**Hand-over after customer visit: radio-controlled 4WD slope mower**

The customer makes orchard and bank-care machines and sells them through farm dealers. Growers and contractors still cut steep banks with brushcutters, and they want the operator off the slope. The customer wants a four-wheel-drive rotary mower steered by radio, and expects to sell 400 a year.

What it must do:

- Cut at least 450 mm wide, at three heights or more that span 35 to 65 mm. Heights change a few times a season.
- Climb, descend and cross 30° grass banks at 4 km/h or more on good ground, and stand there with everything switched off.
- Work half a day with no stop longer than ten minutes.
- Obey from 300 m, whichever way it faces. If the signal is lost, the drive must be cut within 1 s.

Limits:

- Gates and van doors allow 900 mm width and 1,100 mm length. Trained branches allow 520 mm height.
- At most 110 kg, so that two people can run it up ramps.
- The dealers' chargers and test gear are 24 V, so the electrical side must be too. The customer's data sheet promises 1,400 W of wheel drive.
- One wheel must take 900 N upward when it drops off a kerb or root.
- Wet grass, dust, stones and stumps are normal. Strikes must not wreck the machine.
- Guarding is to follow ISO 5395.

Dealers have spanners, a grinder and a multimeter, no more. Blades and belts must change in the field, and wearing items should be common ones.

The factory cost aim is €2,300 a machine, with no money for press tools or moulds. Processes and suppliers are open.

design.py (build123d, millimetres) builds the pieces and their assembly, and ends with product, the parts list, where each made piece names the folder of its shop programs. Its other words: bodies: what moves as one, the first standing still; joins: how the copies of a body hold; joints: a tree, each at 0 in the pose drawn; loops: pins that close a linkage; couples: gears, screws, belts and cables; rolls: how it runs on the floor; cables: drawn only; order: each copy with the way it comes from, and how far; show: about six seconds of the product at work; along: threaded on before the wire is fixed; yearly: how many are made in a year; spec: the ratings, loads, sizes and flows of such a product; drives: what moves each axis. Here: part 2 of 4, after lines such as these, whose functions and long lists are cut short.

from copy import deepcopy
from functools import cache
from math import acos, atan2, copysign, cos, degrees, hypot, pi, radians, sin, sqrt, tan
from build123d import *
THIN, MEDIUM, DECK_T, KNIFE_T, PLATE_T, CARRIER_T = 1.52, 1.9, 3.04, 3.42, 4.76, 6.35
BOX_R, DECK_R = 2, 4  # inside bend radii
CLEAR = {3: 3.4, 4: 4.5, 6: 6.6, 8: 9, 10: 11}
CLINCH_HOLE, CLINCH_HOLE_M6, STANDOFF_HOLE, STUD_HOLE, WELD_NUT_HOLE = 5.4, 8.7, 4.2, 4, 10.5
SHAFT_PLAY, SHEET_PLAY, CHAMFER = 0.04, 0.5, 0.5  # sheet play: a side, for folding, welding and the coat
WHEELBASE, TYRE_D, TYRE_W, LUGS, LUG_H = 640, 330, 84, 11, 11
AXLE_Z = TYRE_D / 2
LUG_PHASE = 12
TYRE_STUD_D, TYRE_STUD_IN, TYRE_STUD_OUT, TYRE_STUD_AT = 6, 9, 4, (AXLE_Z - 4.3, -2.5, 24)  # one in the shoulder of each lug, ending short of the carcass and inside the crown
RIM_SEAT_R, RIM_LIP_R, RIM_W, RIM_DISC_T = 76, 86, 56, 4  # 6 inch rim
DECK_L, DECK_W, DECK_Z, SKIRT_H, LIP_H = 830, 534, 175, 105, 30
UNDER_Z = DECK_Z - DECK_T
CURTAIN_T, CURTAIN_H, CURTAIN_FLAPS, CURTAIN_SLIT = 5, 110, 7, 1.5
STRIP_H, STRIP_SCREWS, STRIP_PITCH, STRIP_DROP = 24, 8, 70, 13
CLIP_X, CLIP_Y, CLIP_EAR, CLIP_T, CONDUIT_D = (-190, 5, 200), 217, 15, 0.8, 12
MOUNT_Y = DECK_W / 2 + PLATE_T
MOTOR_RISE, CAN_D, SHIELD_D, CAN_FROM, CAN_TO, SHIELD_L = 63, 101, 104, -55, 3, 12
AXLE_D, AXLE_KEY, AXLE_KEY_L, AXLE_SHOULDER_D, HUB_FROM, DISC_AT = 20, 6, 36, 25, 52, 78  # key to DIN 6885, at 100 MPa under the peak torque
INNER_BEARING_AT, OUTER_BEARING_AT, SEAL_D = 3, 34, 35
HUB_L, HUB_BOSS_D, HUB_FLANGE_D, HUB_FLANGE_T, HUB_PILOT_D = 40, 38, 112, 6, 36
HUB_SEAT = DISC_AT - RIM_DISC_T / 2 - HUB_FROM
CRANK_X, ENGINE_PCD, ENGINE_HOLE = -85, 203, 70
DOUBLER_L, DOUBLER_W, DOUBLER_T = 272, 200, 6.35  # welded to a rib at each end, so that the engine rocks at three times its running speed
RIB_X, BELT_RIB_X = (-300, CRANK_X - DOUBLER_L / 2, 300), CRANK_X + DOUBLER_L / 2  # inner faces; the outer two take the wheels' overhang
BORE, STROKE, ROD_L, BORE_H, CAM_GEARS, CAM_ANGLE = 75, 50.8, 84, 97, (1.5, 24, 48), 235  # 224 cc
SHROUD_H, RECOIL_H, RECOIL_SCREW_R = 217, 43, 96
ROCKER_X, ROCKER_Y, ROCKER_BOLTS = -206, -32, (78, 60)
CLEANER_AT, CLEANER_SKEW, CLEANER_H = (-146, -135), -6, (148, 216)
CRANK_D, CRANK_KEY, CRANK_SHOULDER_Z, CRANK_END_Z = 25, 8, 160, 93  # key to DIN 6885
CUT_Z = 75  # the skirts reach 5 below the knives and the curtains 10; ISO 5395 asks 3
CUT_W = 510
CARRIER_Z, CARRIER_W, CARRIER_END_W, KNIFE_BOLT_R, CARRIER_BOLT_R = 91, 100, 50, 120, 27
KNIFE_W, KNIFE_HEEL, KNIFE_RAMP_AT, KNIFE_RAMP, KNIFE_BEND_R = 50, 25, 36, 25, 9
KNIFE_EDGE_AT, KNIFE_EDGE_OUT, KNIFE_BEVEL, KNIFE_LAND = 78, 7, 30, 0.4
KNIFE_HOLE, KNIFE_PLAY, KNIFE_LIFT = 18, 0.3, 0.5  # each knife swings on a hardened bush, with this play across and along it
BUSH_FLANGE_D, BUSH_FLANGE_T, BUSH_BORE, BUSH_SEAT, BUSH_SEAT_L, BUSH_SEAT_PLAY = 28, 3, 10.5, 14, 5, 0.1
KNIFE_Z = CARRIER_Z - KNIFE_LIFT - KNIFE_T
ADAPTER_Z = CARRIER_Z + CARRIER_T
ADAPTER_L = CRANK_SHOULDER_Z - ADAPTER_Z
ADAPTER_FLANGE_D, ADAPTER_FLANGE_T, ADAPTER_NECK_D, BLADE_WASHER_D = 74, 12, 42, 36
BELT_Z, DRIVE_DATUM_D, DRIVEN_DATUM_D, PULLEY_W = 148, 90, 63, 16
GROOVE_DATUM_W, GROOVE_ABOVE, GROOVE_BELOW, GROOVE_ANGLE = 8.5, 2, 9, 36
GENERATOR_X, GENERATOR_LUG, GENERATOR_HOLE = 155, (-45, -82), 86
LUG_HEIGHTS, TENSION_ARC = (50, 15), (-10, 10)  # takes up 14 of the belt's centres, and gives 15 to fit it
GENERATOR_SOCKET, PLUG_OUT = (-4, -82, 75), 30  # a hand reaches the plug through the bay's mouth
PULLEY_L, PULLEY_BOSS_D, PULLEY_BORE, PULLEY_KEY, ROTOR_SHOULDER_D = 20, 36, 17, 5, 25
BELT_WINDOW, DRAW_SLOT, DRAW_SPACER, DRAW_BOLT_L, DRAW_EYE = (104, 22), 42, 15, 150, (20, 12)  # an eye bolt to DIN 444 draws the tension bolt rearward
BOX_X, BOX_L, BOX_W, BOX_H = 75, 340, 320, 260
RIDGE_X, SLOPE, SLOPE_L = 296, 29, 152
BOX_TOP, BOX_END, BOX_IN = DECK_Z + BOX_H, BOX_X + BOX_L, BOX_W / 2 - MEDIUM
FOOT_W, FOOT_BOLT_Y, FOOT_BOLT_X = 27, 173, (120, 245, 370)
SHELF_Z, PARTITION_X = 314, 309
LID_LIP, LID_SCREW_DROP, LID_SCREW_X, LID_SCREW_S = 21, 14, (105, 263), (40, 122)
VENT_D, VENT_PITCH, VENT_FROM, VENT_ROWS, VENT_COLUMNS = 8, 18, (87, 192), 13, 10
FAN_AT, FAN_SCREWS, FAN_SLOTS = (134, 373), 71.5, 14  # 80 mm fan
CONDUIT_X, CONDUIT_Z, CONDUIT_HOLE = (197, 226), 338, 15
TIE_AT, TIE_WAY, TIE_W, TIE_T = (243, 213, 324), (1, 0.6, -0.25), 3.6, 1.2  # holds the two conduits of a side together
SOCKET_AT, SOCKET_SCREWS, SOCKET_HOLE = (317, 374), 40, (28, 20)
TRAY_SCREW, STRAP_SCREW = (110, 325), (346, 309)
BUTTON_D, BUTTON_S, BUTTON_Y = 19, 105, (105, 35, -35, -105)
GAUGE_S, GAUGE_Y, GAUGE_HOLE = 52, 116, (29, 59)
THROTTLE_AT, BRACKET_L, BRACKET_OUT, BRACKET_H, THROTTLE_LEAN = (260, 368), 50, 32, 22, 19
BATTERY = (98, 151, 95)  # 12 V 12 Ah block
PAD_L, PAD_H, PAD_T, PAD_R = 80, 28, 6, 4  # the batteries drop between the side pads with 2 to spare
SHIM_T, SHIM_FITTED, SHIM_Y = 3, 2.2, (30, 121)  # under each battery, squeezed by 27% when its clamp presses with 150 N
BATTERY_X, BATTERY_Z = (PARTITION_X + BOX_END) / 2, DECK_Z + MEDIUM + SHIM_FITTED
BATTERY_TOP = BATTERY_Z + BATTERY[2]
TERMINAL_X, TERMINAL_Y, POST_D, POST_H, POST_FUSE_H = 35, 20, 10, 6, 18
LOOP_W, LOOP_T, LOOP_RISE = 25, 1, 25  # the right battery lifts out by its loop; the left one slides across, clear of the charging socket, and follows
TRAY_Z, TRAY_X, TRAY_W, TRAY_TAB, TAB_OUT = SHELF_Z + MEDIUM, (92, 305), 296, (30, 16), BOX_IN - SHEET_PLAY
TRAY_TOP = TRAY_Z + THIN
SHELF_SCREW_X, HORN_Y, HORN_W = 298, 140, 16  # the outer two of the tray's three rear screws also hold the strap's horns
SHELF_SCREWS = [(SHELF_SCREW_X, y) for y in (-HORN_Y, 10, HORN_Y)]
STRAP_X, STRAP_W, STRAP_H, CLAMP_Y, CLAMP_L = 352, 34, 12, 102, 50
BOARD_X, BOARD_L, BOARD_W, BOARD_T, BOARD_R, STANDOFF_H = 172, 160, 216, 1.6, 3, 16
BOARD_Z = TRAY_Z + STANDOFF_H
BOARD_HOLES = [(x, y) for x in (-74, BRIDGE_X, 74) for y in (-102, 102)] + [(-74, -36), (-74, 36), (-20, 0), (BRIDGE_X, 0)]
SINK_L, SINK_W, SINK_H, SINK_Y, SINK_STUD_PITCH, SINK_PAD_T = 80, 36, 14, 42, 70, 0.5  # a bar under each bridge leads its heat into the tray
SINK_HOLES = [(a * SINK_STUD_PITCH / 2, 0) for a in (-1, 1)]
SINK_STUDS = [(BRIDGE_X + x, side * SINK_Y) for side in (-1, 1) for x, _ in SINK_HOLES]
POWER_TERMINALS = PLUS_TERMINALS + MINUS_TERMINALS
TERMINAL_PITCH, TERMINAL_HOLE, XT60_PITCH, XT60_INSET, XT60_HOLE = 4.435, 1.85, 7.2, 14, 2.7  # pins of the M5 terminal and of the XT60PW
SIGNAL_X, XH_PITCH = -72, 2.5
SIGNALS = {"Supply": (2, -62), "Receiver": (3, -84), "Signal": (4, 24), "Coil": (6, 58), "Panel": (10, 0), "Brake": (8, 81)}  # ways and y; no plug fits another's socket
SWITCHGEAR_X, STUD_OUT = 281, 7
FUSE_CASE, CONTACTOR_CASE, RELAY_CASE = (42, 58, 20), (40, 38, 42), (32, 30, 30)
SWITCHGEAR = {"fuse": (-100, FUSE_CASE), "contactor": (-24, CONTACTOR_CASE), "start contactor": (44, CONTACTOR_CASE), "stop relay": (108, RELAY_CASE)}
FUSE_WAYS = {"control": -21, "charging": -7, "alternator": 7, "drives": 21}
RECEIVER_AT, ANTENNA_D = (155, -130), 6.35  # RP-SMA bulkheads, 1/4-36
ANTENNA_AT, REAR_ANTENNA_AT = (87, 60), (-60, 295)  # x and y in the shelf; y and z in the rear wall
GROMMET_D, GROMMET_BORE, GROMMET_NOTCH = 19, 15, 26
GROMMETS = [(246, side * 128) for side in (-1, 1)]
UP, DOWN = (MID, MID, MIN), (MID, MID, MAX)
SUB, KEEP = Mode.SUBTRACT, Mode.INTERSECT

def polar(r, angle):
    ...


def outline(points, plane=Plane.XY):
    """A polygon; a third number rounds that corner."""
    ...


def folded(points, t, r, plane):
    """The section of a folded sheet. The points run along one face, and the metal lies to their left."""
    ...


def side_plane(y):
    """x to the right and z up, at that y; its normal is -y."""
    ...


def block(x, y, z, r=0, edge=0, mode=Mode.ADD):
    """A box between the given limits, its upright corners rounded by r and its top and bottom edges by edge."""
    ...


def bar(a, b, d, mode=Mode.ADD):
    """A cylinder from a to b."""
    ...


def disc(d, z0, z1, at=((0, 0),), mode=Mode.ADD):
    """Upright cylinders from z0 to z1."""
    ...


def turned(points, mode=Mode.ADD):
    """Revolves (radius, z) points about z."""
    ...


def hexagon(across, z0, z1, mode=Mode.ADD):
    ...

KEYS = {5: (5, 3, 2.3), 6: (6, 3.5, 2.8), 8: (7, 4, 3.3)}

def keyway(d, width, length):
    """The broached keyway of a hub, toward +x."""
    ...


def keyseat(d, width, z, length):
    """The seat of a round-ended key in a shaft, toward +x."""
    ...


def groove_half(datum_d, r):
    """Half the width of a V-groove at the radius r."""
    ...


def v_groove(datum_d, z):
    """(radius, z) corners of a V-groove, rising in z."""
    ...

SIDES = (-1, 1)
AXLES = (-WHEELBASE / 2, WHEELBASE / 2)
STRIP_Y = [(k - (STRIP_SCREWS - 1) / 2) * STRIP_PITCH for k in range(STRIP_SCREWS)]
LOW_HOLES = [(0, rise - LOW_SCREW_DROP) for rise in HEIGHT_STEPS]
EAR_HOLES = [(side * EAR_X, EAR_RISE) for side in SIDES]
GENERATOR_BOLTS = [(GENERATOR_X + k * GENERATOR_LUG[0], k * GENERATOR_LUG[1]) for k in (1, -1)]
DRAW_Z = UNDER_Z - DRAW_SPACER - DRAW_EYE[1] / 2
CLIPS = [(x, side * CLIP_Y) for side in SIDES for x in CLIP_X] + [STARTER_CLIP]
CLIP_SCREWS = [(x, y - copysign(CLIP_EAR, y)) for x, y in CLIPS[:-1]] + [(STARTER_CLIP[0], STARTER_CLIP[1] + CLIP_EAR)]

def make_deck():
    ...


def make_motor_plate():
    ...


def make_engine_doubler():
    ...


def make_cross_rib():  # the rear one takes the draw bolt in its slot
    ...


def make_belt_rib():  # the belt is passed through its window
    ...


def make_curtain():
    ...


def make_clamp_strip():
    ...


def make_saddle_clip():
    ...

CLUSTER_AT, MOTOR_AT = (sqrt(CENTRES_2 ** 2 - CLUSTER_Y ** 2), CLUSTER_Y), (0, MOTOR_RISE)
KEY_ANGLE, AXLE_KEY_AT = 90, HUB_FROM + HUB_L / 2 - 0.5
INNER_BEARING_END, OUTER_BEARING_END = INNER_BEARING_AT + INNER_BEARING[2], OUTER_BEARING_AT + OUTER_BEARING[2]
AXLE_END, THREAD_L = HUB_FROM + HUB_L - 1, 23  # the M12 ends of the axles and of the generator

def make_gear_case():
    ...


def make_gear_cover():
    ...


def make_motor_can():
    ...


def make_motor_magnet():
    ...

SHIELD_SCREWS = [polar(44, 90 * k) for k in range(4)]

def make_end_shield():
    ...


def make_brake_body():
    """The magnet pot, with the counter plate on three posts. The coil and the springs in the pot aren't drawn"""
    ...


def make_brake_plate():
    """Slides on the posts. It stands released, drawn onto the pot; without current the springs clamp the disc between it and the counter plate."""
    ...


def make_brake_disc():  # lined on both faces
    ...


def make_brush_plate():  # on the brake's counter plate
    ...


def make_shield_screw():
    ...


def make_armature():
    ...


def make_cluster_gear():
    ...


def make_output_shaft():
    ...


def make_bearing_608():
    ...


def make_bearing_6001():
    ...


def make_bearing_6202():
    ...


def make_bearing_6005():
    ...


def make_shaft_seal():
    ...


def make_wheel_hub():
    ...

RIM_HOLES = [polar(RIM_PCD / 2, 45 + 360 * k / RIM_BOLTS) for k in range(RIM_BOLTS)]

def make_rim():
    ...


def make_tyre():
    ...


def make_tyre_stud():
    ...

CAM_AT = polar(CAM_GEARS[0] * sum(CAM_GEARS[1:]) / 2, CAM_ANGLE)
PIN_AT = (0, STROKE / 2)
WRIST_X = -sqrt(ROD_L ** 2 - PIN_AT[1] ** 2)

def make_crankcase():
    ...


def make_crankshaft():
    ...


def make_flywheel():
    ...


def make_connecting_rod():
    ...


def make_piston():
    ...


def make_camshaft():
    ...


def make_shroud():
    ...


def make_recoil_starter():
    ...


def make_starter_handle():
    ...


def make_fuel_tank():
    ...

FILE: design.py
def make_carburettor():
    with BuildPart() as carb:
        bar((-166, -88, BORE_H), (-166, -134, BORE_H), 32)
        for y in (-92, -128):
            extrude(outline([(-196, BORE_H, 6), (-166, BORE_H - 24, 16), (-136, BORE_H, 6), (-166, BORE_H + 24, 16)], side_plane(y)), 6)
        with Locations((-166, -111)):
            add(float_bowl())
        bar((-166, -111, BORE_H), (-166, -111, 128), 14)
        bar((-166, -111, 62), (-192, -116, 48), 9)  # drain screw
    return carb.part


def float_bowl():
    with BuildPart() as bowl:
        turned([(0, 36), (6, 36), (6, 42), (22, 42, 6), (22, 70), (25, 70), (25, 76), (12, 86), (0, 86)])
    return bowl.part


def make_governor_plate():
    with BuildPart() as plate:
        extrude(folded([(-86, 128), (-116, 128), (-116, 84), (-142, 84), (-142, 98)], 2, 2, Plane.YZ.offset(-62)), 62)
        extrude(outline([(-66, -112), (-40, -112), (-22, -134, 4), (0, -140, 4), (8, -128, 4), (-14, -110)], Plane.XY.offset(160)), 2)  # throttle arm
        bar((-30, -116, 100), (-30, -116, 162), 8)
        extrude(folded([(-2, 86), (18, 86), (18, 150), (18 - 14, 164)], 2, 2, side_plane(-120)), 12)  # governor lever
        block((20, 34), (-150, -109), (168, 170))  # cable clamp
        block((18, 22), (-124, -112), (140, 169))
        bar((27, -138, 168), (27, -138, 177), 9)
        bar((27, -138, 172), (-6, -133, 163), 3)
        bar((-48, -116, 112), (-48, -134, 112), 14)
        bar((-20, -126, 84), (-20, -126, 70), 14)
        bar((4, -136, 94), (-24, -136, 94), 7)  # speed screw and its spring
        bar((-8, -136, 84), (-8, -136, 96), 9)
        block((-40, -20), (-90, -70), (126, 128))
        disc(88, 100, 140, [CAM_AT], SUB)
        disc(161, 100, 140, mode=SUB)
    return plate.part


def make_silencer():
    """The silencer in its heat guard. The gas leaves forward and downward through the louvre; the two holes in the side only reach the guard's screws."""
    with BuildPart() as guard:
        extrude(outline([(76, 47, 8), (145, 47, 14), (147, 140, 16), (110, 153, 60), (76, 153, 8)], Plane.YZ.offset(-228)), 120)
        fillet(guard.edges().group_by(Axis.X)[0] + guard.edges().group_by(Axis.X)[-1], 7.5)
        extrude(outline([(-206, 85, 3), (-140, 108, 3), (-118, 108, 3), (-118, 62, 3)], side_plane(148.5)), 5)  # pressed chevron
        extrude(outline([(-226, 104), (-237, 100, 2), (-237, 80), (-226, 80)], side_plane(134)), 46)  # louvre
        block((-235.5, -228), (89.5, 132.5), (80, 97), mode=SUB)
        bar((-230, 111, 87), (-200, 111, 87), 18, SUB)  # outlet
        for x, z, d in ((-158, 86, 20), (-196, 66, 18)):
            bar((x, 138, z), (x, 150, z), d, SUB)
    return guard.part


def make_rocker_cover():
    with BuildPart() as cover:
        with BuildSketch(Plane.XY.offset(3)):
            RectangleRounded(74, 62, 16)
        with BuildSketch(Plane.XY.offset(33)):
            RectangleRounded(68, 54, 15)
        loft()
        fillet(cover.edges().group_by(Axis.Z)[-1], 6)
        block((-45, 45), (-36, 36), (0, 3), 7)
        extrude(outline([(-28, -21, 9), (28, -21, 9), (28, 20, 7), (-28, 6, 7)], Plane.XY.offset(32)), 3)  # raised field with a slanted step
    return cover.part


def make_starter_motor():
    with BuildPart() as starter:
        turned([(0, 30), (24, 30, 4), (25, 40), (26, 40), (26, 98), (29, 98), (29, 112), (0, 112)])
        disc(12, 100, 112, [polar(32, 10), polar(32, 170)])
    return starter.part


def make_engine_bolt():
    with BuildPart() as bolt:
        disc(12, 0, 1.2)
        hexagon(8, 1.2, 6)
    return bolt.part


# ---------------------------------------------------------------- cutter and generator

def make_blade_adapter():
    bore, flange, neck, rim, c = CRANK_D / 2, ADAPTER_FLANGE_D / 2, ADAPTER_NECK_D / 2, DRIVE_DATUM_D / 2 + GROOVE_ABOVE, CHAMFER
    belt = BELT_Z - ADAPTER_Z
    low, high = belt - PULLEY_W / 2, belt + PULLEY_W / 2
    with BuildPart() as adapter:
        turned([(bore + c, 0), (flange - c, 0), (flange, c), (flange, ADAPTER_FLANGE_T), (neck, ADAPTER_FLANGE_T), (neck, low), (rim, low), *v_groove(DRIVE_DATUM_D, belt),
                (rim, high - c), (rim - c, high), (neck, high, 0.8), (neck, ADAPTER_L - c), (neck - c, ADAPTER_L), (bore + c, ADAPTER_L), (bore, ADAPTER_L - c), (bore, c)])
        keyway(CRANK_D, CRANK_KEY, ADAPTER_L)
        disc(8, 0, ADAPTER_FLANGE_T, CARRIER_BOLTS, SUB)  # tapped M8
    return adapter.part


CARRIER_BOLTS = [(side * CARRIER_BOLT_R, 0) for side in SIDES]
KNIFE_BOLTS = [(side * KNIFE_BOLT_R, 0) for side in SIDES]


def make_blade_carrier():
    with BuildPart() as carrier:
        with BuildSketch() as sketch:
            with BuildLine():
                end, half = KNIFE_BOLT_R + KNIFE_HEEL, CARRIER_END_W / 2
                for side in SIDES:
                    ThreePointArc((-end, side * half), (0, side * CARRIER_W / 2), (end, side * half))
                    Line((side * end, -half), (side * end, half))
            make_face()
            fillet(sketch.vertices(), 12)
            Circle(CRANK_D / 2, mode=SUB)
            with Locations(*CARRIER_BOLTS):
                Circle(CLEAR[8] / 2, mode=SUB)
            with Locations(*KNIFE_BOLTS):
                Circle(BUSH_SEAT / 2, mode=SUB)
        extrude(amount=CARRIER_T)
    return carrier.part


KNIFE_EDGE_Y = -KNIFE_W / 2 - KNIFE_EDGE_OUT
KNIFE_TIP = sqrt((CUT_W / 2) ** 2 - KNIFE_EDGE_Y ** 2) - KNIFE_BOLT_R


def knife_blank():
    """The knife before grinding, about its bolt, with the cutting plane at z = 0."""
    rise, half = KNIFE_Z - CUT_Z, KNIFE_W / 2
    with BuildPart() as knife:
        extrude(folded([(-KNIFE_HEEL, rise), (KNIFE_RAMP_AT, rise), (KNIFE_RAMP_AT + KNIFE_RAMP, 0), (KNIFE_TIP, 0)], KNIFE_T, KNIFE_BEND_R, Plane.XZ), KNIFE_W, both=True)
        extrude(outline([(-KNIFE_HEEL, -half, 12), (KNIFE_EDGE_AT - KNIFE_EDGE_OUT, -half, 4), (KNIFE_EDGE_AT, KNIFE_EDGE_Y), (KNIFE_TIP, KNIFE_EDGE_Y), (KNIFE_TIP, half, 6), (-KNIFE_HEEL, half, 12)]), 2 * rise, mode=KEEP)
        disc(KNIFE_HOLE, 0, 2 * rise, mode=SUB)
    return knife.part


def make_knife():
    y, run = KNIFE_EDGE_Y - KNIFE_LAND / tan(radians(KNIFE_BEVEL)), KNIFE_T / tan(radians(KNIFE_BEVEL))
    with BuildPart() as knife:
        add(knife_blank())
        extrude(outline([(y, 0), (y + run, KNIFE_T), (y, KNIFE_T)], Plane.YZ), KNIFE_TIP, mode=SUB)
    return knife.part


BUSH_SHOULDER = BUSH_FLANGE_T + KNIFE_T + KNIFE_LIFT
BUSH_L = BUSH_SHOULDER + BUSH_SEAT_L


def make_knife_bush():
    """The bolt clamps its shoulder to the carrier, and its spigot takes the knife's pull off the thread."""
    bore, flange, journal, spigot, c = BUSH_BORE / 2, BUSH_FLANGE_D / 2, (KNIFE_HOLE - KNIFE_PLAY) / 2, (BUSH_SEAT - BUSH_SEAT_PLAY) / 2, CHAMFER
    with BuildPart() as bush:
        turned([(bore, 0), (flange, 0), (flange, BUSH_FLANGE_T), (journal, BUSH_FLANGE_T), (journal, BUSH_SHOULDER), (spigot, BUSH_SHOULDER), (spigot, BUSH_L - c), (spigot - c, BUSH_L), (bore, BUSH_L)])
    return bush.part


def make_blade_washer():
    with BuildPart() as blade_washer:
        with BuildSketch():
            Circle(BLADE_WASHER_D / 2)
            Circle(CLEAR[10] / 2, mode=SUB)
        extrude(amount=CARRIER_T)
    return blade_washer.part


PULLEY_Z = BELT_Z - PULLEY_W / 2
PULLEY_KEY_L, ROTOR_END = 14, PULLEY_Z - DECK_Z + 1


def make_generator_pulley():
    bore, boss, rim, c = PULLEY_BORE / 2, PULLEY_BOSS_D / 2, DRIVEN_DATUM_D / 2 + GROOVE_ABOVE, CHAMFER
    with BuildPart() as pulley:
        turned([(bore + c, 0), (rim - c, 0), (rim, c), *v_groove(DRIVEN_DATUM_D, PULLEY_W / 2), (rim, PULLEY_W - c), (rim - c, PULLEY_W), (boss, PULLEY_W, 0.8),
                (boss, PULLEY_L - c), (boss - c, PULLEY_L), (bore + c, PULLEY_L), (bore, PULLEY_L - c), (bore, c)])
        keyway(PULLEY_BORE, PULLEY_KEY, PULLEY_L)
    return pulley.part


def make_belt():
    big, small, span = DRIVE_DATUM_D / 2, DRIVEN_DATUM_D / 2, GENERATOR_X - CRANK_X
    angle, depth = degrees(acos((big - small) / span)), 8
    with BuildPart() as belt:
        with BuildLine() as path:
            a, b = [(polar(big, k * angle), Vector(span, 0) + Vector(polar(small, k * angle))) for k in (1, -1)]
            ThreePointArc(b[0], (-big, 0), a[0])
            Line(*a)
            ThreePointArc(a[1], (span + small, 0), b[1])
            Line(*b[::-1])
        radii = (big + GROOVE_ABOVE, big + GROOVE_ABOVE - depth)
        corners = [(r, side * groove_half(DRIVE_DATUM_D, r)) for r, side in zip((*radii, *radii[::-1]), (1, 1, -1, -1))]
        sweep(outline(corners, Plane.XZ.rotated((0, 0, -angle))), path.wire())
    return belt.part


def make_generator():
    lugs = [(x - GENERATOR_X, y) for x, y in GENERATOR_BOLTS]
    with BuildPart() as generator:
        turned([(0, -12), (24, -12), (26, 4), (64, 6, 8), (66, 48), (63, 48), (63, 72), (66, 72), (64, 112, 10), (48, 112), (46, 126, 4), (0, 126)])
        for (x, y), h in zip(lugs, LUG_HEIGHTS):
            disc(28, 0, h, [(x, y)])
            with Locations(Rot(0, 0, degrees(atan2(y, x)))):
                add(lug_web(hypot(x, y), h))
        disc(10.5, 0, LUG_HEIGHTS[0], lugs[:1], SUB)
        disc(10, 0, LUG_HEIGHTS[1], lugs[1:], SUB)  # tapped M10
        for z in (20, 80):  # cooling slots
            with Locations((0, 0, z)), PolarLocations(62, 12, 15 + 30 / 2 + 15):
                Box(12, 8, 22, align=UP, mode=SUB)
        turned([(0, -12), (ROTOR_SHOULDER_D / 2, -12), (ROTOR_SHOULDER_D / 2, 14), (50, 14), (50, 98), (7.5, 98), (7.5, 116), (0, 116)], SUB)
        x, y, z = GENERATOR_SOCKET
        block((x - 21, x + 21), (y, -52), (z - 11, z + 11))  # output socket
        block((x - 18, x + 18), (y, y + 12), (z - 8, z + 8), mode=SUB)
        block((x - 5, x + 5), (y + 4, y + 10), (z + 8, z + 11), mode=SUB)  # window for the plug's latch
    return generator.part


def make_generator_plug():
    with BuildPart() as plug:
        block((-18, 18), (0, 12), (-8, 8))
        block((-20, 20), (-PLUG_OUT, 0), (-9, 9), 3, 1)
        extrude(outline([(4, 8), (9, 8), (4, 8.7)], Plane.YZ), 4.5, both=True)  # latch, on a tongue that the thumb presses
        block((-6, 6), (-14, 12), (4.5, 6.5), mode=SUB)
    return plug.part


def make_draw_bolt():
    """About its eye, with the shank along x."""
    eye_d, eye_t = DRAW_EYE
    with BuildPart() as bolt:
        disc(eye_d, -eye_t / 2, eye_t / 2)
        bar((0, 0, 0), (DRAW_BOLT_L, 0, 0), 10)
        disc(10.1, -eye_t / 2, eye_t / 2, mode=SUB)
    return bolt.part


def lug_web(reach, h):
    with BuildPart() as web:
        extrude(outline([(52, -20), (reach, -12), (reach, 12), (52, 20)]), h)
    return web.part


def make_generator_rotor():
    seat, shoulder, top = (PULLEY_BORE - SHAFT_PLAY) / 2, (ROTOR_SHOULDER_D - SHAFT_PLAY) / 2, ROTOR_END - 1 + PULLEY_L
    with BuildPart() as rotor:
        turned([(0, ROTOR_END - THREAD_L), (5, ROTOR_END - THREAD_L), (6, ROTOR_END - THREAD_L + 1), (6, ROTOR_END), (seat - 0.5, ROTOR_END), (seat, ROTOR_END + 0.5), (seat, top),
                (shoulder, top), (shoulder, 14.1), (16, 14.1), (16, 28), (49.5, 28, 4), (49.5, 86, 4), (14, 86), (14, 97.9), (7.48, 97.9), (7.48, 114), (0, 114)])
        keyseat(PULLEY_BORE, PULLEY_KEY, top - PULLEY_L / 2, PULLEY_KEY_L)
    return rotor.part


# ---------------------------------------------------------------- electrical box

def on_slope(along, under=0):
    """(x, z) of a point that lies along the lid's slope from the ridge, and under its outer face."""
    a = radians(SLOPE)
    return RIDGE_X + along * cos(a) - under * sin(a), BOX_TOP - along * sin(a) - under * cos(a)


def under_slope(x, under):
    """The height at x of a line that runs under the slope's outer face."""
    return BOX_TOP - (x - RIDGE_X) * tan(radians(SLOPE)) - under / cos(radians(SLOPE))


WALL_DROP = THIN + BOX_R  # the walls end under the lid's bends, and the fan's air leaves over them
LID_SCREWS = [(x, BOX_TOP - LID_SCREW_DROP) for x in LID_SCREW_X] + [on_slope(s, LID_SCREW_DROP) for s in LID_SCREW_S]
FAN_HOLES = [(FAN_AT[0] + a * FAN_SCREWS / 2, FAN_AT[1] + b * FAN_SCREWS / 2) for a in SIDES for b in SIDES]
SOCKET_HOLES = [(SOCKET_AT[0] + side * SOCKET_SCREWS / 2, SOCKET_AT[1]) for side in SIDES]
PANEL = Plane((RIDGE_X, 0, BOX_TOP), x_dir=(cos(radians(SLOPE)), 0, -sin(radians(SLOPE))), z_dir=(sin(radians(SLOPE)), 0, cos(radians(SLOPE))))
LID_OUT = BOX_W / 2 + SHEET_PLAY + THIN


def side_wall(side):
    y, tip, top = BOX_W / 2, BOX_W / 2 + FOOT_W, BOX_TOP - WALL_DROP
    section = [(side * BOX_IN, BOX_TOP), (side * BOX_IN, DECK_Z), (side * tip, DECK_Z)][::side]
    ridge = RIDGE_X - WALL_DROP * tan(radians(SLOPE / 2))
    with BuildPart() as wall:
        extrude(folded(section, MEDIUM, BOX_R, Plane.YZ.offset(BOX_X)), BOX_L)
        fillet(wall.edges().filter_by(Axis.Z).group_by(Axis.Y)[0 if side < 0 else -1], 10)
        extrude(outline([(BOX_X, DECK_Z), (BOX_END, DECK_Z), (BOX_END, under_slope(BOX_END, WALL_DROP)), (ridge, top), (BOX_X, top)], Plane.XZ), tip, both=True, mode=KEEP)
        disc(CLEAR[8], DECK_Z, DECK_Z + MEDIUM, [(x, side * FOOT_BOLT_Y) for x in FOOT_BOLT_X], SUB)
        with BuildSketch(Plane.XZ):
            # vents beside the generator
            with Locations(*[(VENT_FROM[0] + VENT_PITCH * (k + (row + 1) % 2 / 2), VENT_FROM[1] + VENT_PITCH / 2 * row) for row in range(VENT_ROWS) for k in range(VENT_COLUMNS - (row + 1) % 2)]):
                Circle(VENT_D / 2)
            with Locations(*[(x, CONDUIT_Z) for x in CONDUIT_X]):
                Circle(CONDUIT_HOLE / 2)
            with Locations(*LID_SCREWS):
                Circle(CLINCH_HOLE / 2)
            with Locations(TRAY_SCREW, STRAP_SCREW, *(FAN_HOLES if side > 0 else SOCKET_HOLES)):
                Circle(CLEAR[4] / 2)
            if side > 0:
                with Locations(FAN_AT), PolarLocations(0, FAN_SLOTS):
                    add(fan_slot())
            else:
                with Locations(SOCKET_AT):
                    RectangleRounded(*SOCKET_HOLE, 3)
        extrude(amount=y, both=True, mode=SUB)
    return wall.part


def fan_slot():
    with BuildSketch() as slot:
        with BuildLine():
            ThreePointArc(polar(11, -5.5), polar(22, 3), polar(32, 17))
            Line(polar(32, 17), polar(32, 27))
            ThreePointArc(polar(32, 27), polar(22, 13), polar(11, 5.5))
            Line(polar(11, 5.5), polar(11, -5.5))
        make_face()
    return slot.sketch


def make_left_wall():
    return side_wall(-1)


def make_right_wall():
    return side_wall(1)


def make_box_shelf():
    """The front wall, the shelf over the generator and the partition before the batteries."""
    section = [(BOX_X, BOX_TOP - WALL_DROP), (BOX_X, SHELF_Z), (PARTITION_X, SHELF_Z), (PARTITION_X, DECK_Z + MEDIUM)]
    with BuildPart() as shelf:
        extrude(folded(section, MEDIUM, BOX_R, Plane.XZ), BOX_IN, both=True)
        disc(GROMMET_D, SHELF_Z, TRAY_Z, GROMMETS, SUB)
        disc(CLINCH_HOLE, SHELF_Z, TRAY_Z, SHELF_SCREWS, SUB)
        disc(CLEAR[6], SHELF_Z, TRAY_Z, [ANTENNA_AT], SUB)
    return shelf.part


def make_box_back():
    """The rear wall and the floor under the batteries."""
    section = [(PARTITION_X - 8, DECK_Z), (BOX_END, DECK_Z), (BOX_END, under_slope(BOX_END, WALL_DROP))]
    with BuildPart() as back:
        extrude(folded(section, MEDIUM, BOX_R, Plane.XZ), BOX_IN, both=True)
        bar((BOX_END - MEDIUM, *REAR_ANTENNA_AT), (BOX_END, *REAR_ANTENNA_AT), CLEAR[6], SUB)
    return back.part


def make_lid():
    bend, front, end = THIN + BOX_R, BOX_X - SHEET_PLAY - THIN, on_slope(SLOPE_L)
    mitre = tan(radians(SLOPE / 2))
    level = Plane((RIDGE_X, 0, BOX_TOP))
    with BuildPart() as lid:
        extrude(folded([(end[0], end[1] - 16), end, (RIDGE_X, BOX_TOP), (front, BOX_TOP), (front, BOX_TOP - LID_LIP)], THIN, BOX_R, Plane.XZ), LID_OUT - bend, both=True)
        # side lips on the level top and on the slope, mitred under the ridge
        for plane, way, length, tail in ((level, -1, RIDGE_X - front, bend), (PANEL, 1, SLOPE_L, bend * tan(radians(45 - SLOPE / 2)))):
            section = [(LID_OUT, -LID_LIP), (LID_OUT, 0), (-LID_OUT, 0), (-LID_OUT, -LID_LIP)]
            start = bend * mitre + 0.3
            with BuildPart(mode=Mode.PRIVATE) as lips:
                extrude(folded(section, THIN, BOX_R, Plane.YZ), way * length, dir=(1, 0, 0))
                cheek = [(start, 0), (length - tail, 0), (length - tail, -bend), (length - (way > 0) * tail, -bend), (length, -LID_LIP, 2), (LID_LIP * mitre + 0.3, -LID_LIP), (start, -bend)]
                extrude(outline([(way * x, *rest) for x, *rest in dict.fromkeys(cheek)], Plane.XZ), LID_OUT, both=True, mode=KEEP)
            add(plane.location * lips.part)
        with BuildSketch(Plane.XZ):
            with Locations(*LID_SCREWS):
                Circle(CLEAR[4] / 2)
        extrude(amount=LID_OUT, both=True, mode=SUB)
        with BuildSketch(PANEL):
            with Locations(*[(BUTTON_S, y) for y in BUTTON_Y]):
                Circle(BUTTON_D / 2 + 0.25)
            with Locations((GAUGE_S, GAUGE_Y)):
                RectangleRounded(*GAUGE_HOLE, 1)
        extrude(amount=-THIN, mode=SUB)
    return lid.part


def make_throttle_bracket():
    half = BRACKET_L / 2
    with BuildPart() as bracket:
        extrude(folded([(half, 0), (half, BRACKET_OUT), (-half, BRACKET_OUT), (-half, 0)], MEDIUM, BOX_R, Plane.XY), BRACKET_H / 2, both=True)
        bar((0, 0, 0), (0, BRACKET_OUT, 0), CLEAR[6], SUB)
    return bracket.part


STANDOFFS = [(BOARD_X + x, y) for x, y in BOARD_HOLES]
STUDS = [(SWITCHGEAR_X, y + side * (case[1] / 2 + STUD_OUT)) for y, case in SWITCHGEAR.values() for side in SIDES]
CLAMPS = [(STRAP_X, side * CLAMP_Y) for side in SIDES]


def make_tray():
    tab_l, tab_h = TRAY_TAB
    with BuildPart() as tray:
        with BuildSketch():
            with Locations((sum(TRAY_X) / 2, 0)):
                RectangleRounded(TRAY_X[1] - TRAY_X[0], TRAY_W, 4)
        extrude(amount=THIN)
        extrude(folded([(-TAB_OUT, tab_h), (-TAB_OUT, 0), (TAB_OUT, 0), (TAB_OUT, tab_h)], THIN, BOX_R, Plane.YZ.offset(TRAY_SCREW[0])), tab_l / 2, both=True)
        bar((TRAY_SCREW[0], -BOX_W, TRAY_SCREW[1] - TRAY_Z), (TRAY_SCREW[0], BOX_W, TRAY_SCREW[1] - TRAY_Z), CLINCH_HOLE, SUB)
        with BuildSketch():
            with Locations(*[(x, copysign(TRAY_W / 2, y)) for x, y in GROMMETS]):
                SlotCenterToCenter(TRAY_W - 2 * GROMMETS[1][1], GROMMET_NOTCH, rotation=90)
        extrude(amount=THIN, mode=SUB)
        disc(STANDOFF_HOLE, 0, THIN, STANDOFFS, SUB)
        disc(STUD_HOLE, 0, THIN, STUDS, SUB)
        disc(3, 0, THIN, [(BOARD_X + x, y) for x, y in SINK_STUDS], SUB)
        disc(CLEAR[4], 0, THIN, SHELF_SCREWS, SUB)
    return tray.part


def make_battery_strap():
    """A bridge over the batteries. It is screwed in with no load on it, and then its two clamps are run down."""
    x, z, horn_x = STRAP_SCREW[0] - STRAP_X, STRAP_SCREW[1] - TRAY_TOP, SHELF_SCREW_X - STRAP_X
    half, bend, horns = STRAP_W / 2, BOX_R + MEDIUM, [side * HORN_Y for side in SIDES]
    with BuildPart() as strap:
        extrude(folded([(TAB_OUT, z - 10), (TAB_OUT, MEDIUM), (-TAB_OUT, MEDIUM), (-TAB_OUT, z - 10)], MEDIUM, BOX_R, Plane.YZ), half - bend, both=True)
        fillet(strap.edges().filter_by(Axis.Y).group_by(Axis.Z)[0], 4)
        extrude(folded([(0, 0), (half, 0), (half, STRAP_H)], MEDIUM, BOX_R, Plane.XZ), TAB_OUT - 2 * bend, both=True)
        extrude(folded([(-half, STRAP_H), (-half, 0), (0, 0)], MEDIUM, BOX_R, Plane.XZ), HORN_Y - HORN_W / 2 - bend, both=True)
        for y in horns:
            block((horn_x - HORN_W / 2, 0), (y - HORN_W / 2, y + HORN_W / 2), (0, MEDIUM), 4)
        disc(CLEAR[4], 0, MEDIUM, [(horn_x, y) for y in horns], SUB)
        disc(CLINCH_HOLE_M6, 0, MEDIUM, [(0, y) for _, y in CLAMPS], SUB)
        bar((x, -BOX_W, z), (x, BOX_W, z), CLINCH_HOLE, SUB)
    return strap.part


def foam_pad(t):
    with BuildPart() as pad:
        with BuildSketch():
            RectangleRounded(PAD_L, PAD_H, PAD_R)
        extrude(amount=t)
    return pad.part


def make_battery_pad():
    return foam_pad(PAD_T)


def make_battery_shim():
    return foam_pad(SHIM_T)


def sink_plate(t):
    with BuildPart() as plate:
        with BuildSketch():
            Rectangle(SINK_L, SINK_W)
            with Locations(*SINK_HOLES):
                Circle(CLEAR[3] / 2, mode=SUB)
        extrude(amount=t)
    return plate.part


def make_heat_sink():
    return sink_plate(SINK_H)


def make_thermal_pad():
    return sink_plate(SINK_PAD_T)


def make_controller_board():
    with BuildPart() as board:
        with BuildSketch():
            RectangleRounded(BOARD_L, BOARD_W, BOARD_R)
            with Locations(*BOARD_HOLES, *SINK_STUDS):
                Circle(3.2 / 2, mode=SUB)
            with Locations(*POWER_TERMINALS), GridLocations(TERMINAL_PITCH, TERMINAL_PITCH, 3, 3):
                Circle(TERMINAL_HOLE / 2, mode=SUB)
            with Locations(*[(x, y - copysign(XT60_INSET, y)) for x, y in MOTOR_SOCKETS]), GridLocations(XT60_PITCH, 0, 2, 1):
                Circle(XT60_HOLE / 2, mode=SUB)
        extrude(amount=BOARD_T)
    return board.part


# ---------------------------------------------------------------- bought electrics

POSTS = [(side * TERMINAL_X, TERMINAL_Y) for side in SIDES]


def make_battery():
    l, w, h = BATTERY
    with BuildPart() as battery:
        block((-l / 2, l / 2), (0, w), (0, h), 4, 2)
        disc(POST_D, h, h + POST_H, POSTS)
        disc(5, h - 4, h + POST_H, POSTS, SUB)  # tapped M5
    return battery.part


def make_lifting_loop():
    l, _, h = BATTERY
    section = lambda t: outline([(-l / 2 - t, -t, 2 + t), (l / 2 + t, -t, 2 + t), (l / 2 + t, h + 2 + t / 2, 2 + t), (0, h + LOOP_RISE + 5 + t, 40 + t), (-l / 2 - t, h + 2 + t / 2, 2 + t)], Plane.XZ)
    with BuildPart() as loop:
        extrude(section(LOOP_T), LOOP_W / 2, both=True)
        extrude(section(0), LOOP_W / 2, both=True, mode=SUB)
    return loop.part


def make_terminal_fuse():
    with BuildPart() as fuse:
        block((-10, 10), (-10, 10), (0, POST_FUSE_H), 3)
        disc(POST_D, POST_FUSE_H, POST_FUSE_H + POST_H)
        shank(5, 8)
    return fuse.part


def make_terminal_boot():
    grip = 0.96 * POST_D / 2  # stretched by 4% over its post
    with BuildPart() as boot:
        turned([(grip, 0), (10, 0), (10, 14), (9, 20), (7.5, 20), (8.5, 14), (8.5, 2), (grip, 2)])
    return boot.part


def make_battery_clamp():
    with BuildPart() as clamp:
        turned([(0, 0), (12, 0), (12, 4), (5, 8), (3, 8), (3, 8 + CLAMP_L), (0, 8 + CLAMP_L)])
        hexagon(3, 4 + CLAMP_L, 8 + CLAMP_L, SUB)
    return clamp.part


def switchgear(l, w, h, ways=(0,)):
    """A case on a foot for two M4 studs, with screw terminals on top: one at the rear, and one in front for each way."""
    stud = w / 2 + STUD_OUT
    with BuildPart() as case:
        block((-8, 8), (-stud - 5, stud + 5), (0, 3), 5)
        block((-l / 2, l / 2), (-w / 2, w / 2), (0, h), 4)
        disc(9, h, h + 6, [(10, 0), *[(-10, y) for y in ways]])
        disc(CLEAR[4], 0, 3, [(0, side * stud) for side in SIDES], SUB)
    return case.part


def make_fuse_holder():
    return switchgear(*FUSE_CASE, FUSE_WAYS.values())


def make_contactor():
    return switchgear(*CONTACTOR_CASE)


def make_relay():
    return switchgear(*RELAY_CASE)


def make_receiver():
    with BuildPart() as receiver:
        block((-24, 24), (-12, 12), (0, 15), 3, 1)
    return receiver.part


def make_antenna():
    """Hangs in the open mouth of the generator's bay, and hears what comes from ahead."""
    with BuildPart() as antenna:
        turned([(0, -50), (4, -50, 3), (5, -10), (5, 0), (ANTENNA_D / 2, 0), (ANTENNA_D / 2, 8), (0, 8)])
    return antenna.part


def make_rear_antenna():
    """Hangs outside the box, a quarter wave off its rear wall, and hears what comes from behind and from both sides."""
    with BuildPart() as antenna:
        turned([(0, -35), (5, -35, 3), (5, 0), (ANTENNA_D / 2, 0), (ANTENNA_D / 2, 8), (0, 8)])
        bar((0, 0, -29), (0, -70, -29), 8)
    return antenna.part


def make_antenna_nut():
    with BuildPart() as antenna_nut:
        hexagon(8, 0, 2.4)
        disc(ANTENNA_D, 0, 2.4, mode=SUB)
    return antenna_nut.part


def make_motor_socket():
    with BuildPart() as socket:
        extrude(outline([(-8, 0), (8, 0), (8, 6), (5.5, 8.6), (-8, 8.6)], Plane.XZ.offset(-18)), 34)
        disc(XT60_HOLE - 0.2, -3, 0, [(side * XT60_PITCH / 2, -XT60_INSET) for side in SIDES])
    return socket.part

def make_power_terminal():
    with BuildPart() as terminal:
        block((-5.5, 5.5), (-5.5, 5.5), (0, 7))
        hexagon(8, 7, 11)
        with GridLocations(TERMINAL_PITCH, TERMINAL_PITCH, 3, 3):
            Cylinder(TERMINAL_HOLE / 2 - 0.1, 2.5, align=DOWN)
    return terminal.part


def xh_socket(name):
    half = (SIGNALS[name][0] + 1) * XH_PITCH / 2
    with BuildPart() as socket:
        block((-2.9, 2.9), (-half, half), (0, 10))
        block((2, 2.9), (-1, 1), (3, 10), mode=SUB)
    return socket.part


def lining(bore, hole, lip):
    """A rubber ring that sits in a hole of the box's sheet."""
    r, t = hole / 2, MEDIUM
    with BuildPart() as ring:
        turned([(bore / 2, -1), (r + lip, -1), (r + lip, 0), (r, 0), (r, t), (r + lip, t), (r + lip, t + 0.5), (bore / 2, t + 0.5)])
    return ring.part


def make_grommet():
    return lining(GROMMET_BORE, GROMMET_D, 2)


def make_conduit_grommet():
    return lining(CONDUIT_D, CONDUIT_HOLE, 1)


def make_cable_tie():
    inside = CONDUIT_D - 1  # drawn tight into the corrugations
    with BuildPart() as tie:
        with BuildSketch():
            SlotCenterToCenter(CONDUIT_D, inside + 2 * TIE_T)
            with Locations((CONDUIT_D + 2, 0)):
                Rectangle(5, 6)
            SlotCenterToCenter(CONDUIT_D, inside, mode=SUB)
        extrude(amount=TIE_W / 2, both=True)
    return tie.part


def make_fan():
    with BuildPart() as fan:
        block((-40, 40), (-40, 40), (0, 25), 4)
        disc(76, 0, 25, mode=SUB)
        disc(32, 2, 25)
        with Locations((0, 0, 12)), PolarLocations(25, 7):
            Box(22, 20, 1.2, rotation=(40, 0, 0))
        with Locations((0, 0, 24)), PolarLocations(27, 4):
            Box(26, 4, 2)
        disc(CLEAR[4], 0, 25, [(x - FAN_AT[0], z - FAN_AT[1]) for x, z in FAN_HOLES], SUB)
    return fan.part


FAN_GUARD_T = 1.5


def make_fan_guard():
    corners = [(x - FAN_AT[0], z - FAN_AT[1]) for x, z in FAN_HOLES]
    with BuildPart() as guard:
        with BuildSketch():
            for r in range(39, 0, -8):
                Circle(r)
                Circle(r - 2, mode=SUB)
            with PolarLocations(0, 2, 45, 180):
                Rectangle(FAN_SCREWS * sqrt(2), 3)
            with Locations(*corners):
                Circle(4.2)
                Circle(CLEAR[4] / 2, mode=SUB)
        extrude(amount=FAN_GUARD_T)
    return guard.part


def make_charging_socket():
    l, w = SOCKET_HOLE
    with BuildPart() as socket:
        extrude(outline([(-27, 0, 5), (-15, -13, 4), (15, -13, 4), (27, 0, 5), (15, 13, 4), (-15, 13, 4)]), 3)
        block((-14.5, 14.5), (-12, 12), (3, 8), 3, 1)  # flap
        bar((-11, 11, 7), (11, 11, 7), 5)
        block((0.2 - l / 2, l / 2 - 0.2), (0.2 - w / 2, w / 2 - 0.2), (-22, 0), 3)
        disc(CLEAR[4], 0, 3, [(side * SOCKET_SCREWS / 2, 0) for side in SIDES], SUB)
    return socket.part


def make_button():
    with BuildPart() as button:
        turned([(0, -28), (8, -28), (8, -16), (BUTTON_D / 2, -16), (BUTTON_D / 2, 0), (11, 0), (10.5, 2), (8, 2), (8, 3.5, 1), (0, 3.5)])
    return button.part


def make_button_nut():
    with BuildPart() as button_nut:
        hexagon(22, -3, 0)
        disc(BUTTON_D, -3, 0, mode=SUB)
    return button_nut.part


def make_gauge():
    l, w = GAUGE_HOLE
    with BuildPart() as gauge:
        block((-l / 2 - 2, l / 2 + 2), (-w / 2 - 1.5, w / 2 + 1.5), (0, 2.5), 2)
        block((-9, 7), (-20, 20), (2, 2.5), mode=SUB)
        block((0.2 - l / 2, l / 2 - 0.2), (0.2 - w / 2, w / 2 - 0.2), (-12, 0), 1)
        for side in SIDES:  # snap catches
            extrude(outline([(side * (w / 2 - 1), -THIN), (side * (w / 2 + 0.5), -THIN), (side * (w / 2 - 1), -9)], Plane.YZ), 4, both=True)
    return gauge.part


def make_throttle_body():
    with BuildPart() as body:
        turned([(0, 0), (12, 0), (12, 8), (19, 8), (19, 15), (8, 15), (8, 21), (19, 21), (18, 27, 3), (11, 28), (11, 29), (0, 29)])
        block((-24, -10), (-30, -6), (8, 15), 3)  # seat of the cable's sheath
        disc(6, 0, 15, mode=SUB)  # tapped M6
    return body.part


def make_friction_screw():
    """Sets the lever's friction; its folding bail lies round the head."""
    with BuildPart() as screw:
        turned([(0, 29), (10.5, 29), (10.5, 31, 0.9), (8, 31), (8, 30), (5, 30), (5, 33, 1.5), (0, 33)])
        block((-5, 5), (-0.6, 0.6), (31.5, 33), mode=SUB)
    return screw.part


def make_throttle_lever():
    with BuildPart() as lever:
        disc(32, 15, 21)
        block((-4, 4), (0, 32), (16, 20))
        block((-9, 9), (24, 56), (12, 24), 7, 4)
        disc(16 + SHAFT_PLAY, 15, 21, mode=SUB)
    return lever.part


# ---------------------------------------------------------------- standard parts

HEXAGONS = {3: (5.5, 2, 2.4, 4), 4: (7, 2.8, 3.2, 5), 6: (10, 4, 5.2, 7), 8: (13, 5.3, 6.8, 9.2), 10: (16, 6.4, 8.4, 11.4), 12: (18, 7.5, 10.8, 14.4)}  # flats, head, nut, lock nut
PAN_HEADS = {3: (5.6, 2.4), 4: (8, 3.1)}
CAP_HEADS = {6: (10, 5), 8: (13, 6)}
WASHERS = {8: (8.4, 16, 1.6), 10: (10.5, 20, 2)}
HARD_WASHER = (13, 35, 5)  # DIN 6340 M12
KNIFE_WASHER = (10.5, 28, 4)  # DIN 6340 M10, hardened; bridges the bush's seat under each knife nut
LOCK_WASHERS = {6: (6.4, 10, 0.7), 8: (8.4, 13, 0.8), 10: (10.5, 16, 1)}  # ribbed, DIN 9250
LOCK_T = {d: sizes[2] for d, sizes in LOCK_WASHERS.items()}
SHIM_WASHER_D = 10  # fills the sheet play under a screw; 0.25, 0.5 or 0.8 thick, picked to suit


def shank(d, length):
    turned([(0, -length), (d / 2 - 0.5, -length), (d / 2, 0.5 - length), (d / 2, 0), (0, 0)])


def chamfered_hexagon(across, h):
    hexagon(across, 0, h)
    turned([(0, 0), (across / 2, 0), (across * 0.6, across * 0.07), (across * 0.6, h - across * 0.07), (across / 2, h), (0, h)], KEEP)


def hex_bolt(d, length):
    with BuildPart() as bolt:
        chamfered_hexagon(*HEXAGONS[d][:2])
        shank(d, length)
    return bolt.part


def cap_screw(d, length):
    head, key = CAP_HEADS[d]
    with BuildPart() as screw:
        turned([(0, 0), (head / 2, 0), (head / 2, d - 0.6), (head / 2 - 0.6, d), (0, d)])
        hexagon(key, 0.45 * d, d, SUB)
        shank(d, length)
    return screw.part


def pan_screw(d, length):
    head, h = PAN_HEADS[d]
    with BuildPart() as screw:
        turned([(0, 0), (head / 2, 0), (head / 2, h, 0.55 * h), (0, h)])
        with Locations((0, 0, h)), PolarLocations(0, 2, 0, 180):
            Box(d, d / 4, 0.6 * h, align=DOWN, mode=SUB)
        shank(d, length)
    return screw.part


def lock_nut(d):
    across, _, h, total = HEXAGONS[d]
    with BuildPart() as nut:
        chamfered_hexagon(across, h)
        turned([(0, h), (0.47 * across, h), (0.4 * across, total), (0, total)])
        disc(d, 0, total, mode=SUB)
    return nut.part


def sleeve(bore, outside, h):
    with BuildPart() as ring:
        disc(outside, 0, h)
        disc(bore, 0, h, mode=SUB)
    return ring.part


def clinch_nut(d, hole, body, h):
    with BuildPart() as nut:
        turned([(d / 2, -0.9), (hole / 2, -0.9), (hole / 2, 0), (body / 2, 0), (body / 2, h), (d / 2, h)])
    return nut.part


def plain_nut(d):
    across, _, h, _ = HEXAGONS[d]
    with BuildPart() as nut:
        chamfered_hexagon(across, h)
        disc(d, 0, h, mode=SUB)
    return nut.part


def make_weld_nut():
    with BuildPart() as nut:
        hexagon(14, 0, 5.6)
        disc(WELD_NUT_HOLE, -0.9, 0)
        disc(8, -0.9, 5.6, mode=SUB)
    return nut.part


def clinch_stud(d, length):
    with BuildPart() as stud:
        turned([(0, 0), (d / 2, 0), (d / 2, length - 0.4), (d / 2 - 0.4, length), (0, length)])
    return stud.part


def parallel_key(width, length):
    with BuildPart() as key:
        with BuildSketch(Plane.YZ):
            SlotOverall(length, width, rotation=90)
        extrude(amount=KEYS[width][0])
    return key.part


# ---------------------------------------------------------------- places

def facing(point, way, x_dir=None):
    """At the point, with z along the way."""
    return Plane(point, x_dir=x_dir, z_dir=way).location


def sideways(x, y, z, side):
    """At the point, with z toward that side and y upward."""
    return facing((x, y, z), (0, side, 0), (-side, 0, 0))


def hanging(x, y, z):
    return facing((x, y, z), (0, 0, -1), (1, 0, 0))


CORNERS = {"front left": (AXLES[0], -1), "front right": (AXLES[0], 1), "rear left": (AXLES[1], -1), "rear right": (AXLES[1], 1)}
TREAD_PHASES = (-11, 9, 8, -5)
TYRES = [sideways(x, side * (MOUNT_Y + DISC_AT), AXLE_Z, -1) * Rot(0, 0, phase) for (x, side), phase in zip(CORNERS.values(), TREAD_PHASES)]
TYRE_STUDS = [Rot(0, 0, 180 * k / LUGS + LUG_PHASE) * facing((*TYRE_STUD_AT[:2], (-1) ** k * TYRE_STUD_AT[2]), (1, 0, 0)) for k in range(2 * LUGS)]
MOTORS = [sideways(x, side * MOUNT_Y, AXLE_Z, side) for x, side in CORNERS.values()]
MOTOR_SEATS = [(x, y, -PLATE_T) for x, y in EAR_HOLES] + [(*LOW_HOLES[0], -PLATE_T - DECK_T)]
SHAFTS = [motor * Rot(0, 0, KEY_ANGLE) for motor in MOTORS]
ENGINE = Pos(CRANK_X, 0, DECK_Z)
CLEANER = ENGINE * Pos(*CLEANER_AT) * Rot(0, 0, CLEANER_SKEW)
ROCKER = ENGINE * facing((ROCKER_X, ROCKER_Y, BORE_H), (-1, 0, 0), (0, -1, 0))
CUTTER = Pos(CRANK_X, 0)
GENERATOR = Pos(GENERATOR_X, 0, DECK_Z)
DRAW_SEAT = facing((RIB_X[2] + DECK_T, GENERATOR_BOLTS[1][1], DRAW_Z), (1, 0, 0), (0, 1, 0))
ENDS = [facing((end * DECK_L / 2, 0, DECK_Z), (end, 0, 0), (0, end, 0)) for end in SIDES]
THROTTLE = sideways(THROTTLE_AT[0], BOX_W / 2 + BRACKET_OUT, THROTTLE_AT[1], 1)
BOARD = Pos(BOARD_X, 0, BOARD_Z + BOARD_T)
BUTTONS = [PANEL.location * Pos(BUTTON_S, y) for y in BUTTON_Y]
SIGNAL_SOCKETS = {name: BOARD * Pos(SIGNAL_X, y) for name, (_, y) in SIGNALS.items()}
BATTERIES = [Pos(BATTERY_X, 0, BATTERY_Z) * Rot(0, 0, angle) for angle in (180, 0)]
LEFT_MINUS, LEFT_PLUS, RIGHT_PLUS, RIGHT_MINUS = [(BATTERY_X + end * TERMINAL_X, side * TERMINAL_Y, BATTERY_TOP + POST_H) for side in SIDES for end in SIDES]
EARTH = (*RIGHT_MINUS[:2], RIGHT_MINUS[2] + POST_FUSE_H + POST_H)  # the stud of the terminal fuse
REAR_ANTENNA = facing((BOX_END, *REAR_ANTENNA_AT), (-1, 0, 0), (0, -1, 0))
TIES = {side: Plane((TIE_AT[0], side * TIE_AT[1], TIE_AT[2]), (-side * TIE_WAY[1], TIE_WAY[0], 0), (TIE_WAY[0], side * TIE_WAY[1], TIE_WAY[2])) for side in SIDES}
MOTOR_SOCKETS = [(x - BOARD_X, side * BOARD_W / 2) for side in SIDES for x in CONDUIT_X]

if __name__ == "__main__":
    motor_plate, cross_rib, curtain, clamp_strip, saddle_clip = make_motor_plate(), make_cross_rib(), make_curtain(), make_clamp_strip(), make_saddle_clip()
    gear_case, gear_cover, motor_can, magnet, end_shield = make_gear_case(), make_gear_cover(), make_motor_can(), make_motor_magnet(), make_end_shield()
    armature, cluster_gear, output_shaft, shaft_seal, shield_screw = make_armature(), make_cluster_gear(), make_output_shaft(), make_shaft_seal(), make_shield_screw()
    brake_body, brake_plate, brake_disc, brush_plate = make_brake_body(), make_brake_plate(), make_brake_disc(), make_brush_plate()
    bearing_608, bearing_6001, bearing_6202, bearing_6005 = make_bearing_608(), make_bearing_6001(), make_bearing_6202(), make_bearing_6005()
    wheel_hub, rim, tyre, tyre_stud = make_wheel_hub(), make_rim(), make_tyre(), make_tyre_stud()
    knife, knife_bush, engine_bolt = make_knife(), make_knife_bush(), make_engine_bolt()
    battery, battery_pad, battery_shim, lifting_loop = make_battery(), make_battery_pad(), make_battery_shim(), make_lifting_loop()
    battery_clamp, terminal_boot, heat_sink, thermal_pad = make_battery_clamp(), make_terminal_boot(), make_heat_sink(), make_thermal_pad()
    contactor, grommet, cable_tie, button, button_nut = make_contactor(), make_grommet(), make_cable_tie(), make_button(), make_button_nut()
    motor_socket, power_terminal, antenna_nut, conduit_grommet = make_motor_socket(), make_power_terminal(), make_antenna_nut(), make_conduit_grommet()
    clinch_m4, clinch_m6, plain_m6 = clinch_nut(4, CLINCH_HOLE, 7.9, 2), clinch_nut(6, CLINCH_HOLE_M6, 11, 4), plain_nut(6)
    stud_m3, stud_m4, standoff, axle_key = clinch_stud(3, 25), clinch_stud(4, 12), sleeve(3, STANDOFF_HOLE, STANDOFF_H), parallel_key(AXLE_KEY, AXLE_KEY_L)
    m3x6, m4x8, m4x10, m4x12, m4x35 = pan_screw(3, 6), *(pan_screw(4, length) for length in (8, 10, 12, 35))
    m6x20, m8x16, m8x20 = cap_screw(6, 20), cap_screw(8, 16), cap_screw(8, 20)
    bolt_m8x16, bolt_m8x20, bolt_m8x25, bolt_m10x35 = hex_bolt(8, 16), hex_bolt(8, 20), hex_bolt(8, 25), hex_bolt(10, 35)
    nut_m3, nut_m4, nut_m6, nut_m8, nut_m10, nut_m12 = (lock_nut(d) for d in (3, 4, 6, 8, 10, 12))
    lock_m6, lock_m8, lock_m10, weld_nut = *(sleeve(*LOCK_WASHERS[d]) for d in (6, 8, 10)), make_weld_nut()
    washer_m8, washer_m10, hard_washer, knife_washer = sleeve(*WASHERS[8]), sleeve(*WASHERS[10]), sleeve(*HARD_WASHER), sleeve(*KNIFE_WASHER)
    shim_m4 = sleeve(CLEAR[4], SHIM_WASHER_D, SHEET_PLAY)
    hub_end, doubler_z, bush_z, eye_z = HUB_FROM + HUB_L, UNDER_Z - DOUBLER_T, KNIFE_Z - BUSH_FLANGE_T, DRAW_Z - DRAW_EYE[1] / 2

    assembly = Compound(children=[
        make_deck(),  # Deck-1
        *[m * Pos(0, 0, -PLATE_T) * motor_plate for m in MOTORS],  # Motor plate
        Pos(CRANK_X, 0, doubler_z) * make_engine_doubler(),  # Engine doubler-1
        *[facing((x, 0, UNDER_Z), (x, 0, 0), (0, x, 0)) * cross_rib for x in RIB_X],  # Cross rib
        facing((BELT_RIB_X, 0, UNDER_Z), (1, 0, 0), (0, 1, 0)) * make_belt_rib(),  # Belt rib-1
        *[end * curtain for end in ENDS],  # Curtain
        *[end * Pos(0, -STRIP_DROP, CURTAIN_T) * clamp_strip for end in ENDS],  # Clamp strip
        *[end * Pos(y, -STRIP_DROP, CURTAIN_T + DECK_T) * m6x20 for end in ENDS for y in STRIP_Y],  # Strip screw
        *[end * hanging(y, -STRIP_DROP, -DECK_T) * nut_m6 for end in ENDS for y in STRIP_Y],  # Strip nut
        *[Pos(x, y, DECK_Z) * saddle_clip for x, y in CLIPS],  # Saddle clip
        *[Pos(x, y, DECK_Z + CLIP_T) * m4x10 for x, y in CLIP_SCREWS],  # Clip screw
        *[hanging(x, y, UNDER_Z) * nut_m4 for x, y in CLIP_SCREWS],  # Clip nut

        *[m * gear_case for m in MOTORS],  # Gear case
        *[m * gear_cover for m in MOTORS],  # Gear cover
        *[m * Pos(*MOTOR_AT) * motor_can for m in MOTORS],  # Motor can
        *[m * Pos(*MOTOR_AT) * Rot(0, 0, 9 + 90 * k) * magnet for m in MOTORS for k in range(4)],  # Motor magnet
        *[m * Pos(*MOTOR_AT) * end_shield for m in MOTORS],  # End shield
        *[m * Pos(*MOTOR_AT) * hanging(x, y, CAN_FROM - SHIELD_L + 1) * shield_screw for m in MOTORS for x, y in SHIELD_SCREWS],  # Shield screw
        *[m * Pos(*MOTOR_AT) * armature for m in MOTORS],  # Armature
        *[m * Pos(*MOTOR_AT) * brake_body for m in MOTORS],  # Brake body
        *[m * Pos(*MOTOR_AT) * brake_plate for m in MOTORS],  # Brake plate
        *[m * Pos(*MOTOR_AT) * brake_disc for m in MOTORS],  # Brake disc
        *[m * Pos(*MOTOR_AT) * brush_plate for m in MOTORS],  # Brush plate
        *[m * Pos(*CLUSTER_AT) * cluster_gear for m in MOTORS],  # Cluster gear
        *[s * output_shaft for s in SHAFTS],  # Output shaft
        *[m * Pos(*MOTOR_AT, -64) * bearing_608 for m in MOTORS],  # Brush end bearing
        *[m * Pos(*MOTOR_AT, -4) * bearing_6001 for m in MOTORS],  # Pinion bearing
        *[m * Pos(0, 0, INNER_BEARING_AT) * bearing_6202 for m in MOTORS],  # Inner output bearing
        *[m * Pos(0, 0, OUTER_BEARING_AT) * bearing_6005 for m in MOTORS],  # Outer output bearing
        *[m * Pos(0, 0, OUTER_BEARING_END) * shaft_seal for m in MOTORS],  # Shaft seal
        *[m * hanging(x, y, z) * lock_m8 for m in MOTORS for x, y, z in MOTOR_SEATS],  # Mount washer
        *[m * hanging(x, y, z - LOCK_T[8]) * m8x16 for m in MOTORS for x, y, z in MOTOR_SEATS[:2]],  # Upper motor screw
        *[m * hanging(x, y, z - LOCK_T[8]) * m8x20 for m in MOTORS for x, y, z in MOTOR_SEATS[2:]],  # Lower motor screw

        *[s * Pos(AXLE_D / 2 - KEYS[AXLE_KEY][1], 0, AXLE_KEY_AT) * axle_key for s in SHAFTS],  # Axle key
        *[s * Pos(0, 0, HUB_FROM) * wheel_hub for s in SHAFTS],  # Wheel hub
        *[s * Pos(0, 0, DISC_AT) * rim for s in SHAFTS],  # Rim
        *[t * tyre for t in TYRES],  # Tyre
        *[t * s * tyre_stud for t in TYRES for s in TYRE_STUDS],  # Tyre stud
        *[s * hanging(x, y, HUB_FROM + HUB_SEAT - HUB_FLANGE_T) * bolt_m8x20 for s in SHAFTS for x, y in RIM_HOLES],  # Rim bolt
        *[s * Pos(x, y, DISC_AT + RIM_DISC_T / 2) * nut_m8 for s in SHAFTS for x, y in RIM_HOLES],  # Rim nut
        *[s * Pos(0, 0, hub_end) * hard_washer for s in SHAFTS],  # Axle washer
        *[s * Pos(0, 0, hub_end + HARD_WASHER[2]) * nut_m12 for s in SHAFTS],  # Axle nut

        ENGINE * make_crankcase(),  # Crankcase-1
        ENGINE * make_crankshaft(),  # Crankshaft-1
        ENGINE * make_flywheel(),  # Flywheel-1
        ENGINE * Pos(*PIN_AT, BORE_H) * Rot(0, 0, degrees(atan2(PIN_AT[1], -WRIST_X))) * make_connecting_rod(),  # Connecting rod-1
        ENGINE * Pos(WRIST_X, 0, BORE_H) * make_piston(),  # Piston-1
        ENGINE * Pos(*CAM_AT) * make_camshaft(),  # Camshaft-1
        ENGINE * make_shroud(),  # Shroud-1
        ENGINE * make_recoil_starter(),  # Recoil starter-1
        ENGINE * facing((62, 69, SHROUD_H + RECOIL_H - 10), (14, 15, 5), (-15, 14, 0)) * Rot(0, 0, -30) * make_starter_handle(),  # Starter handle-1
        ENGINE * make_fuel_tank(),  # Fuel tank-1
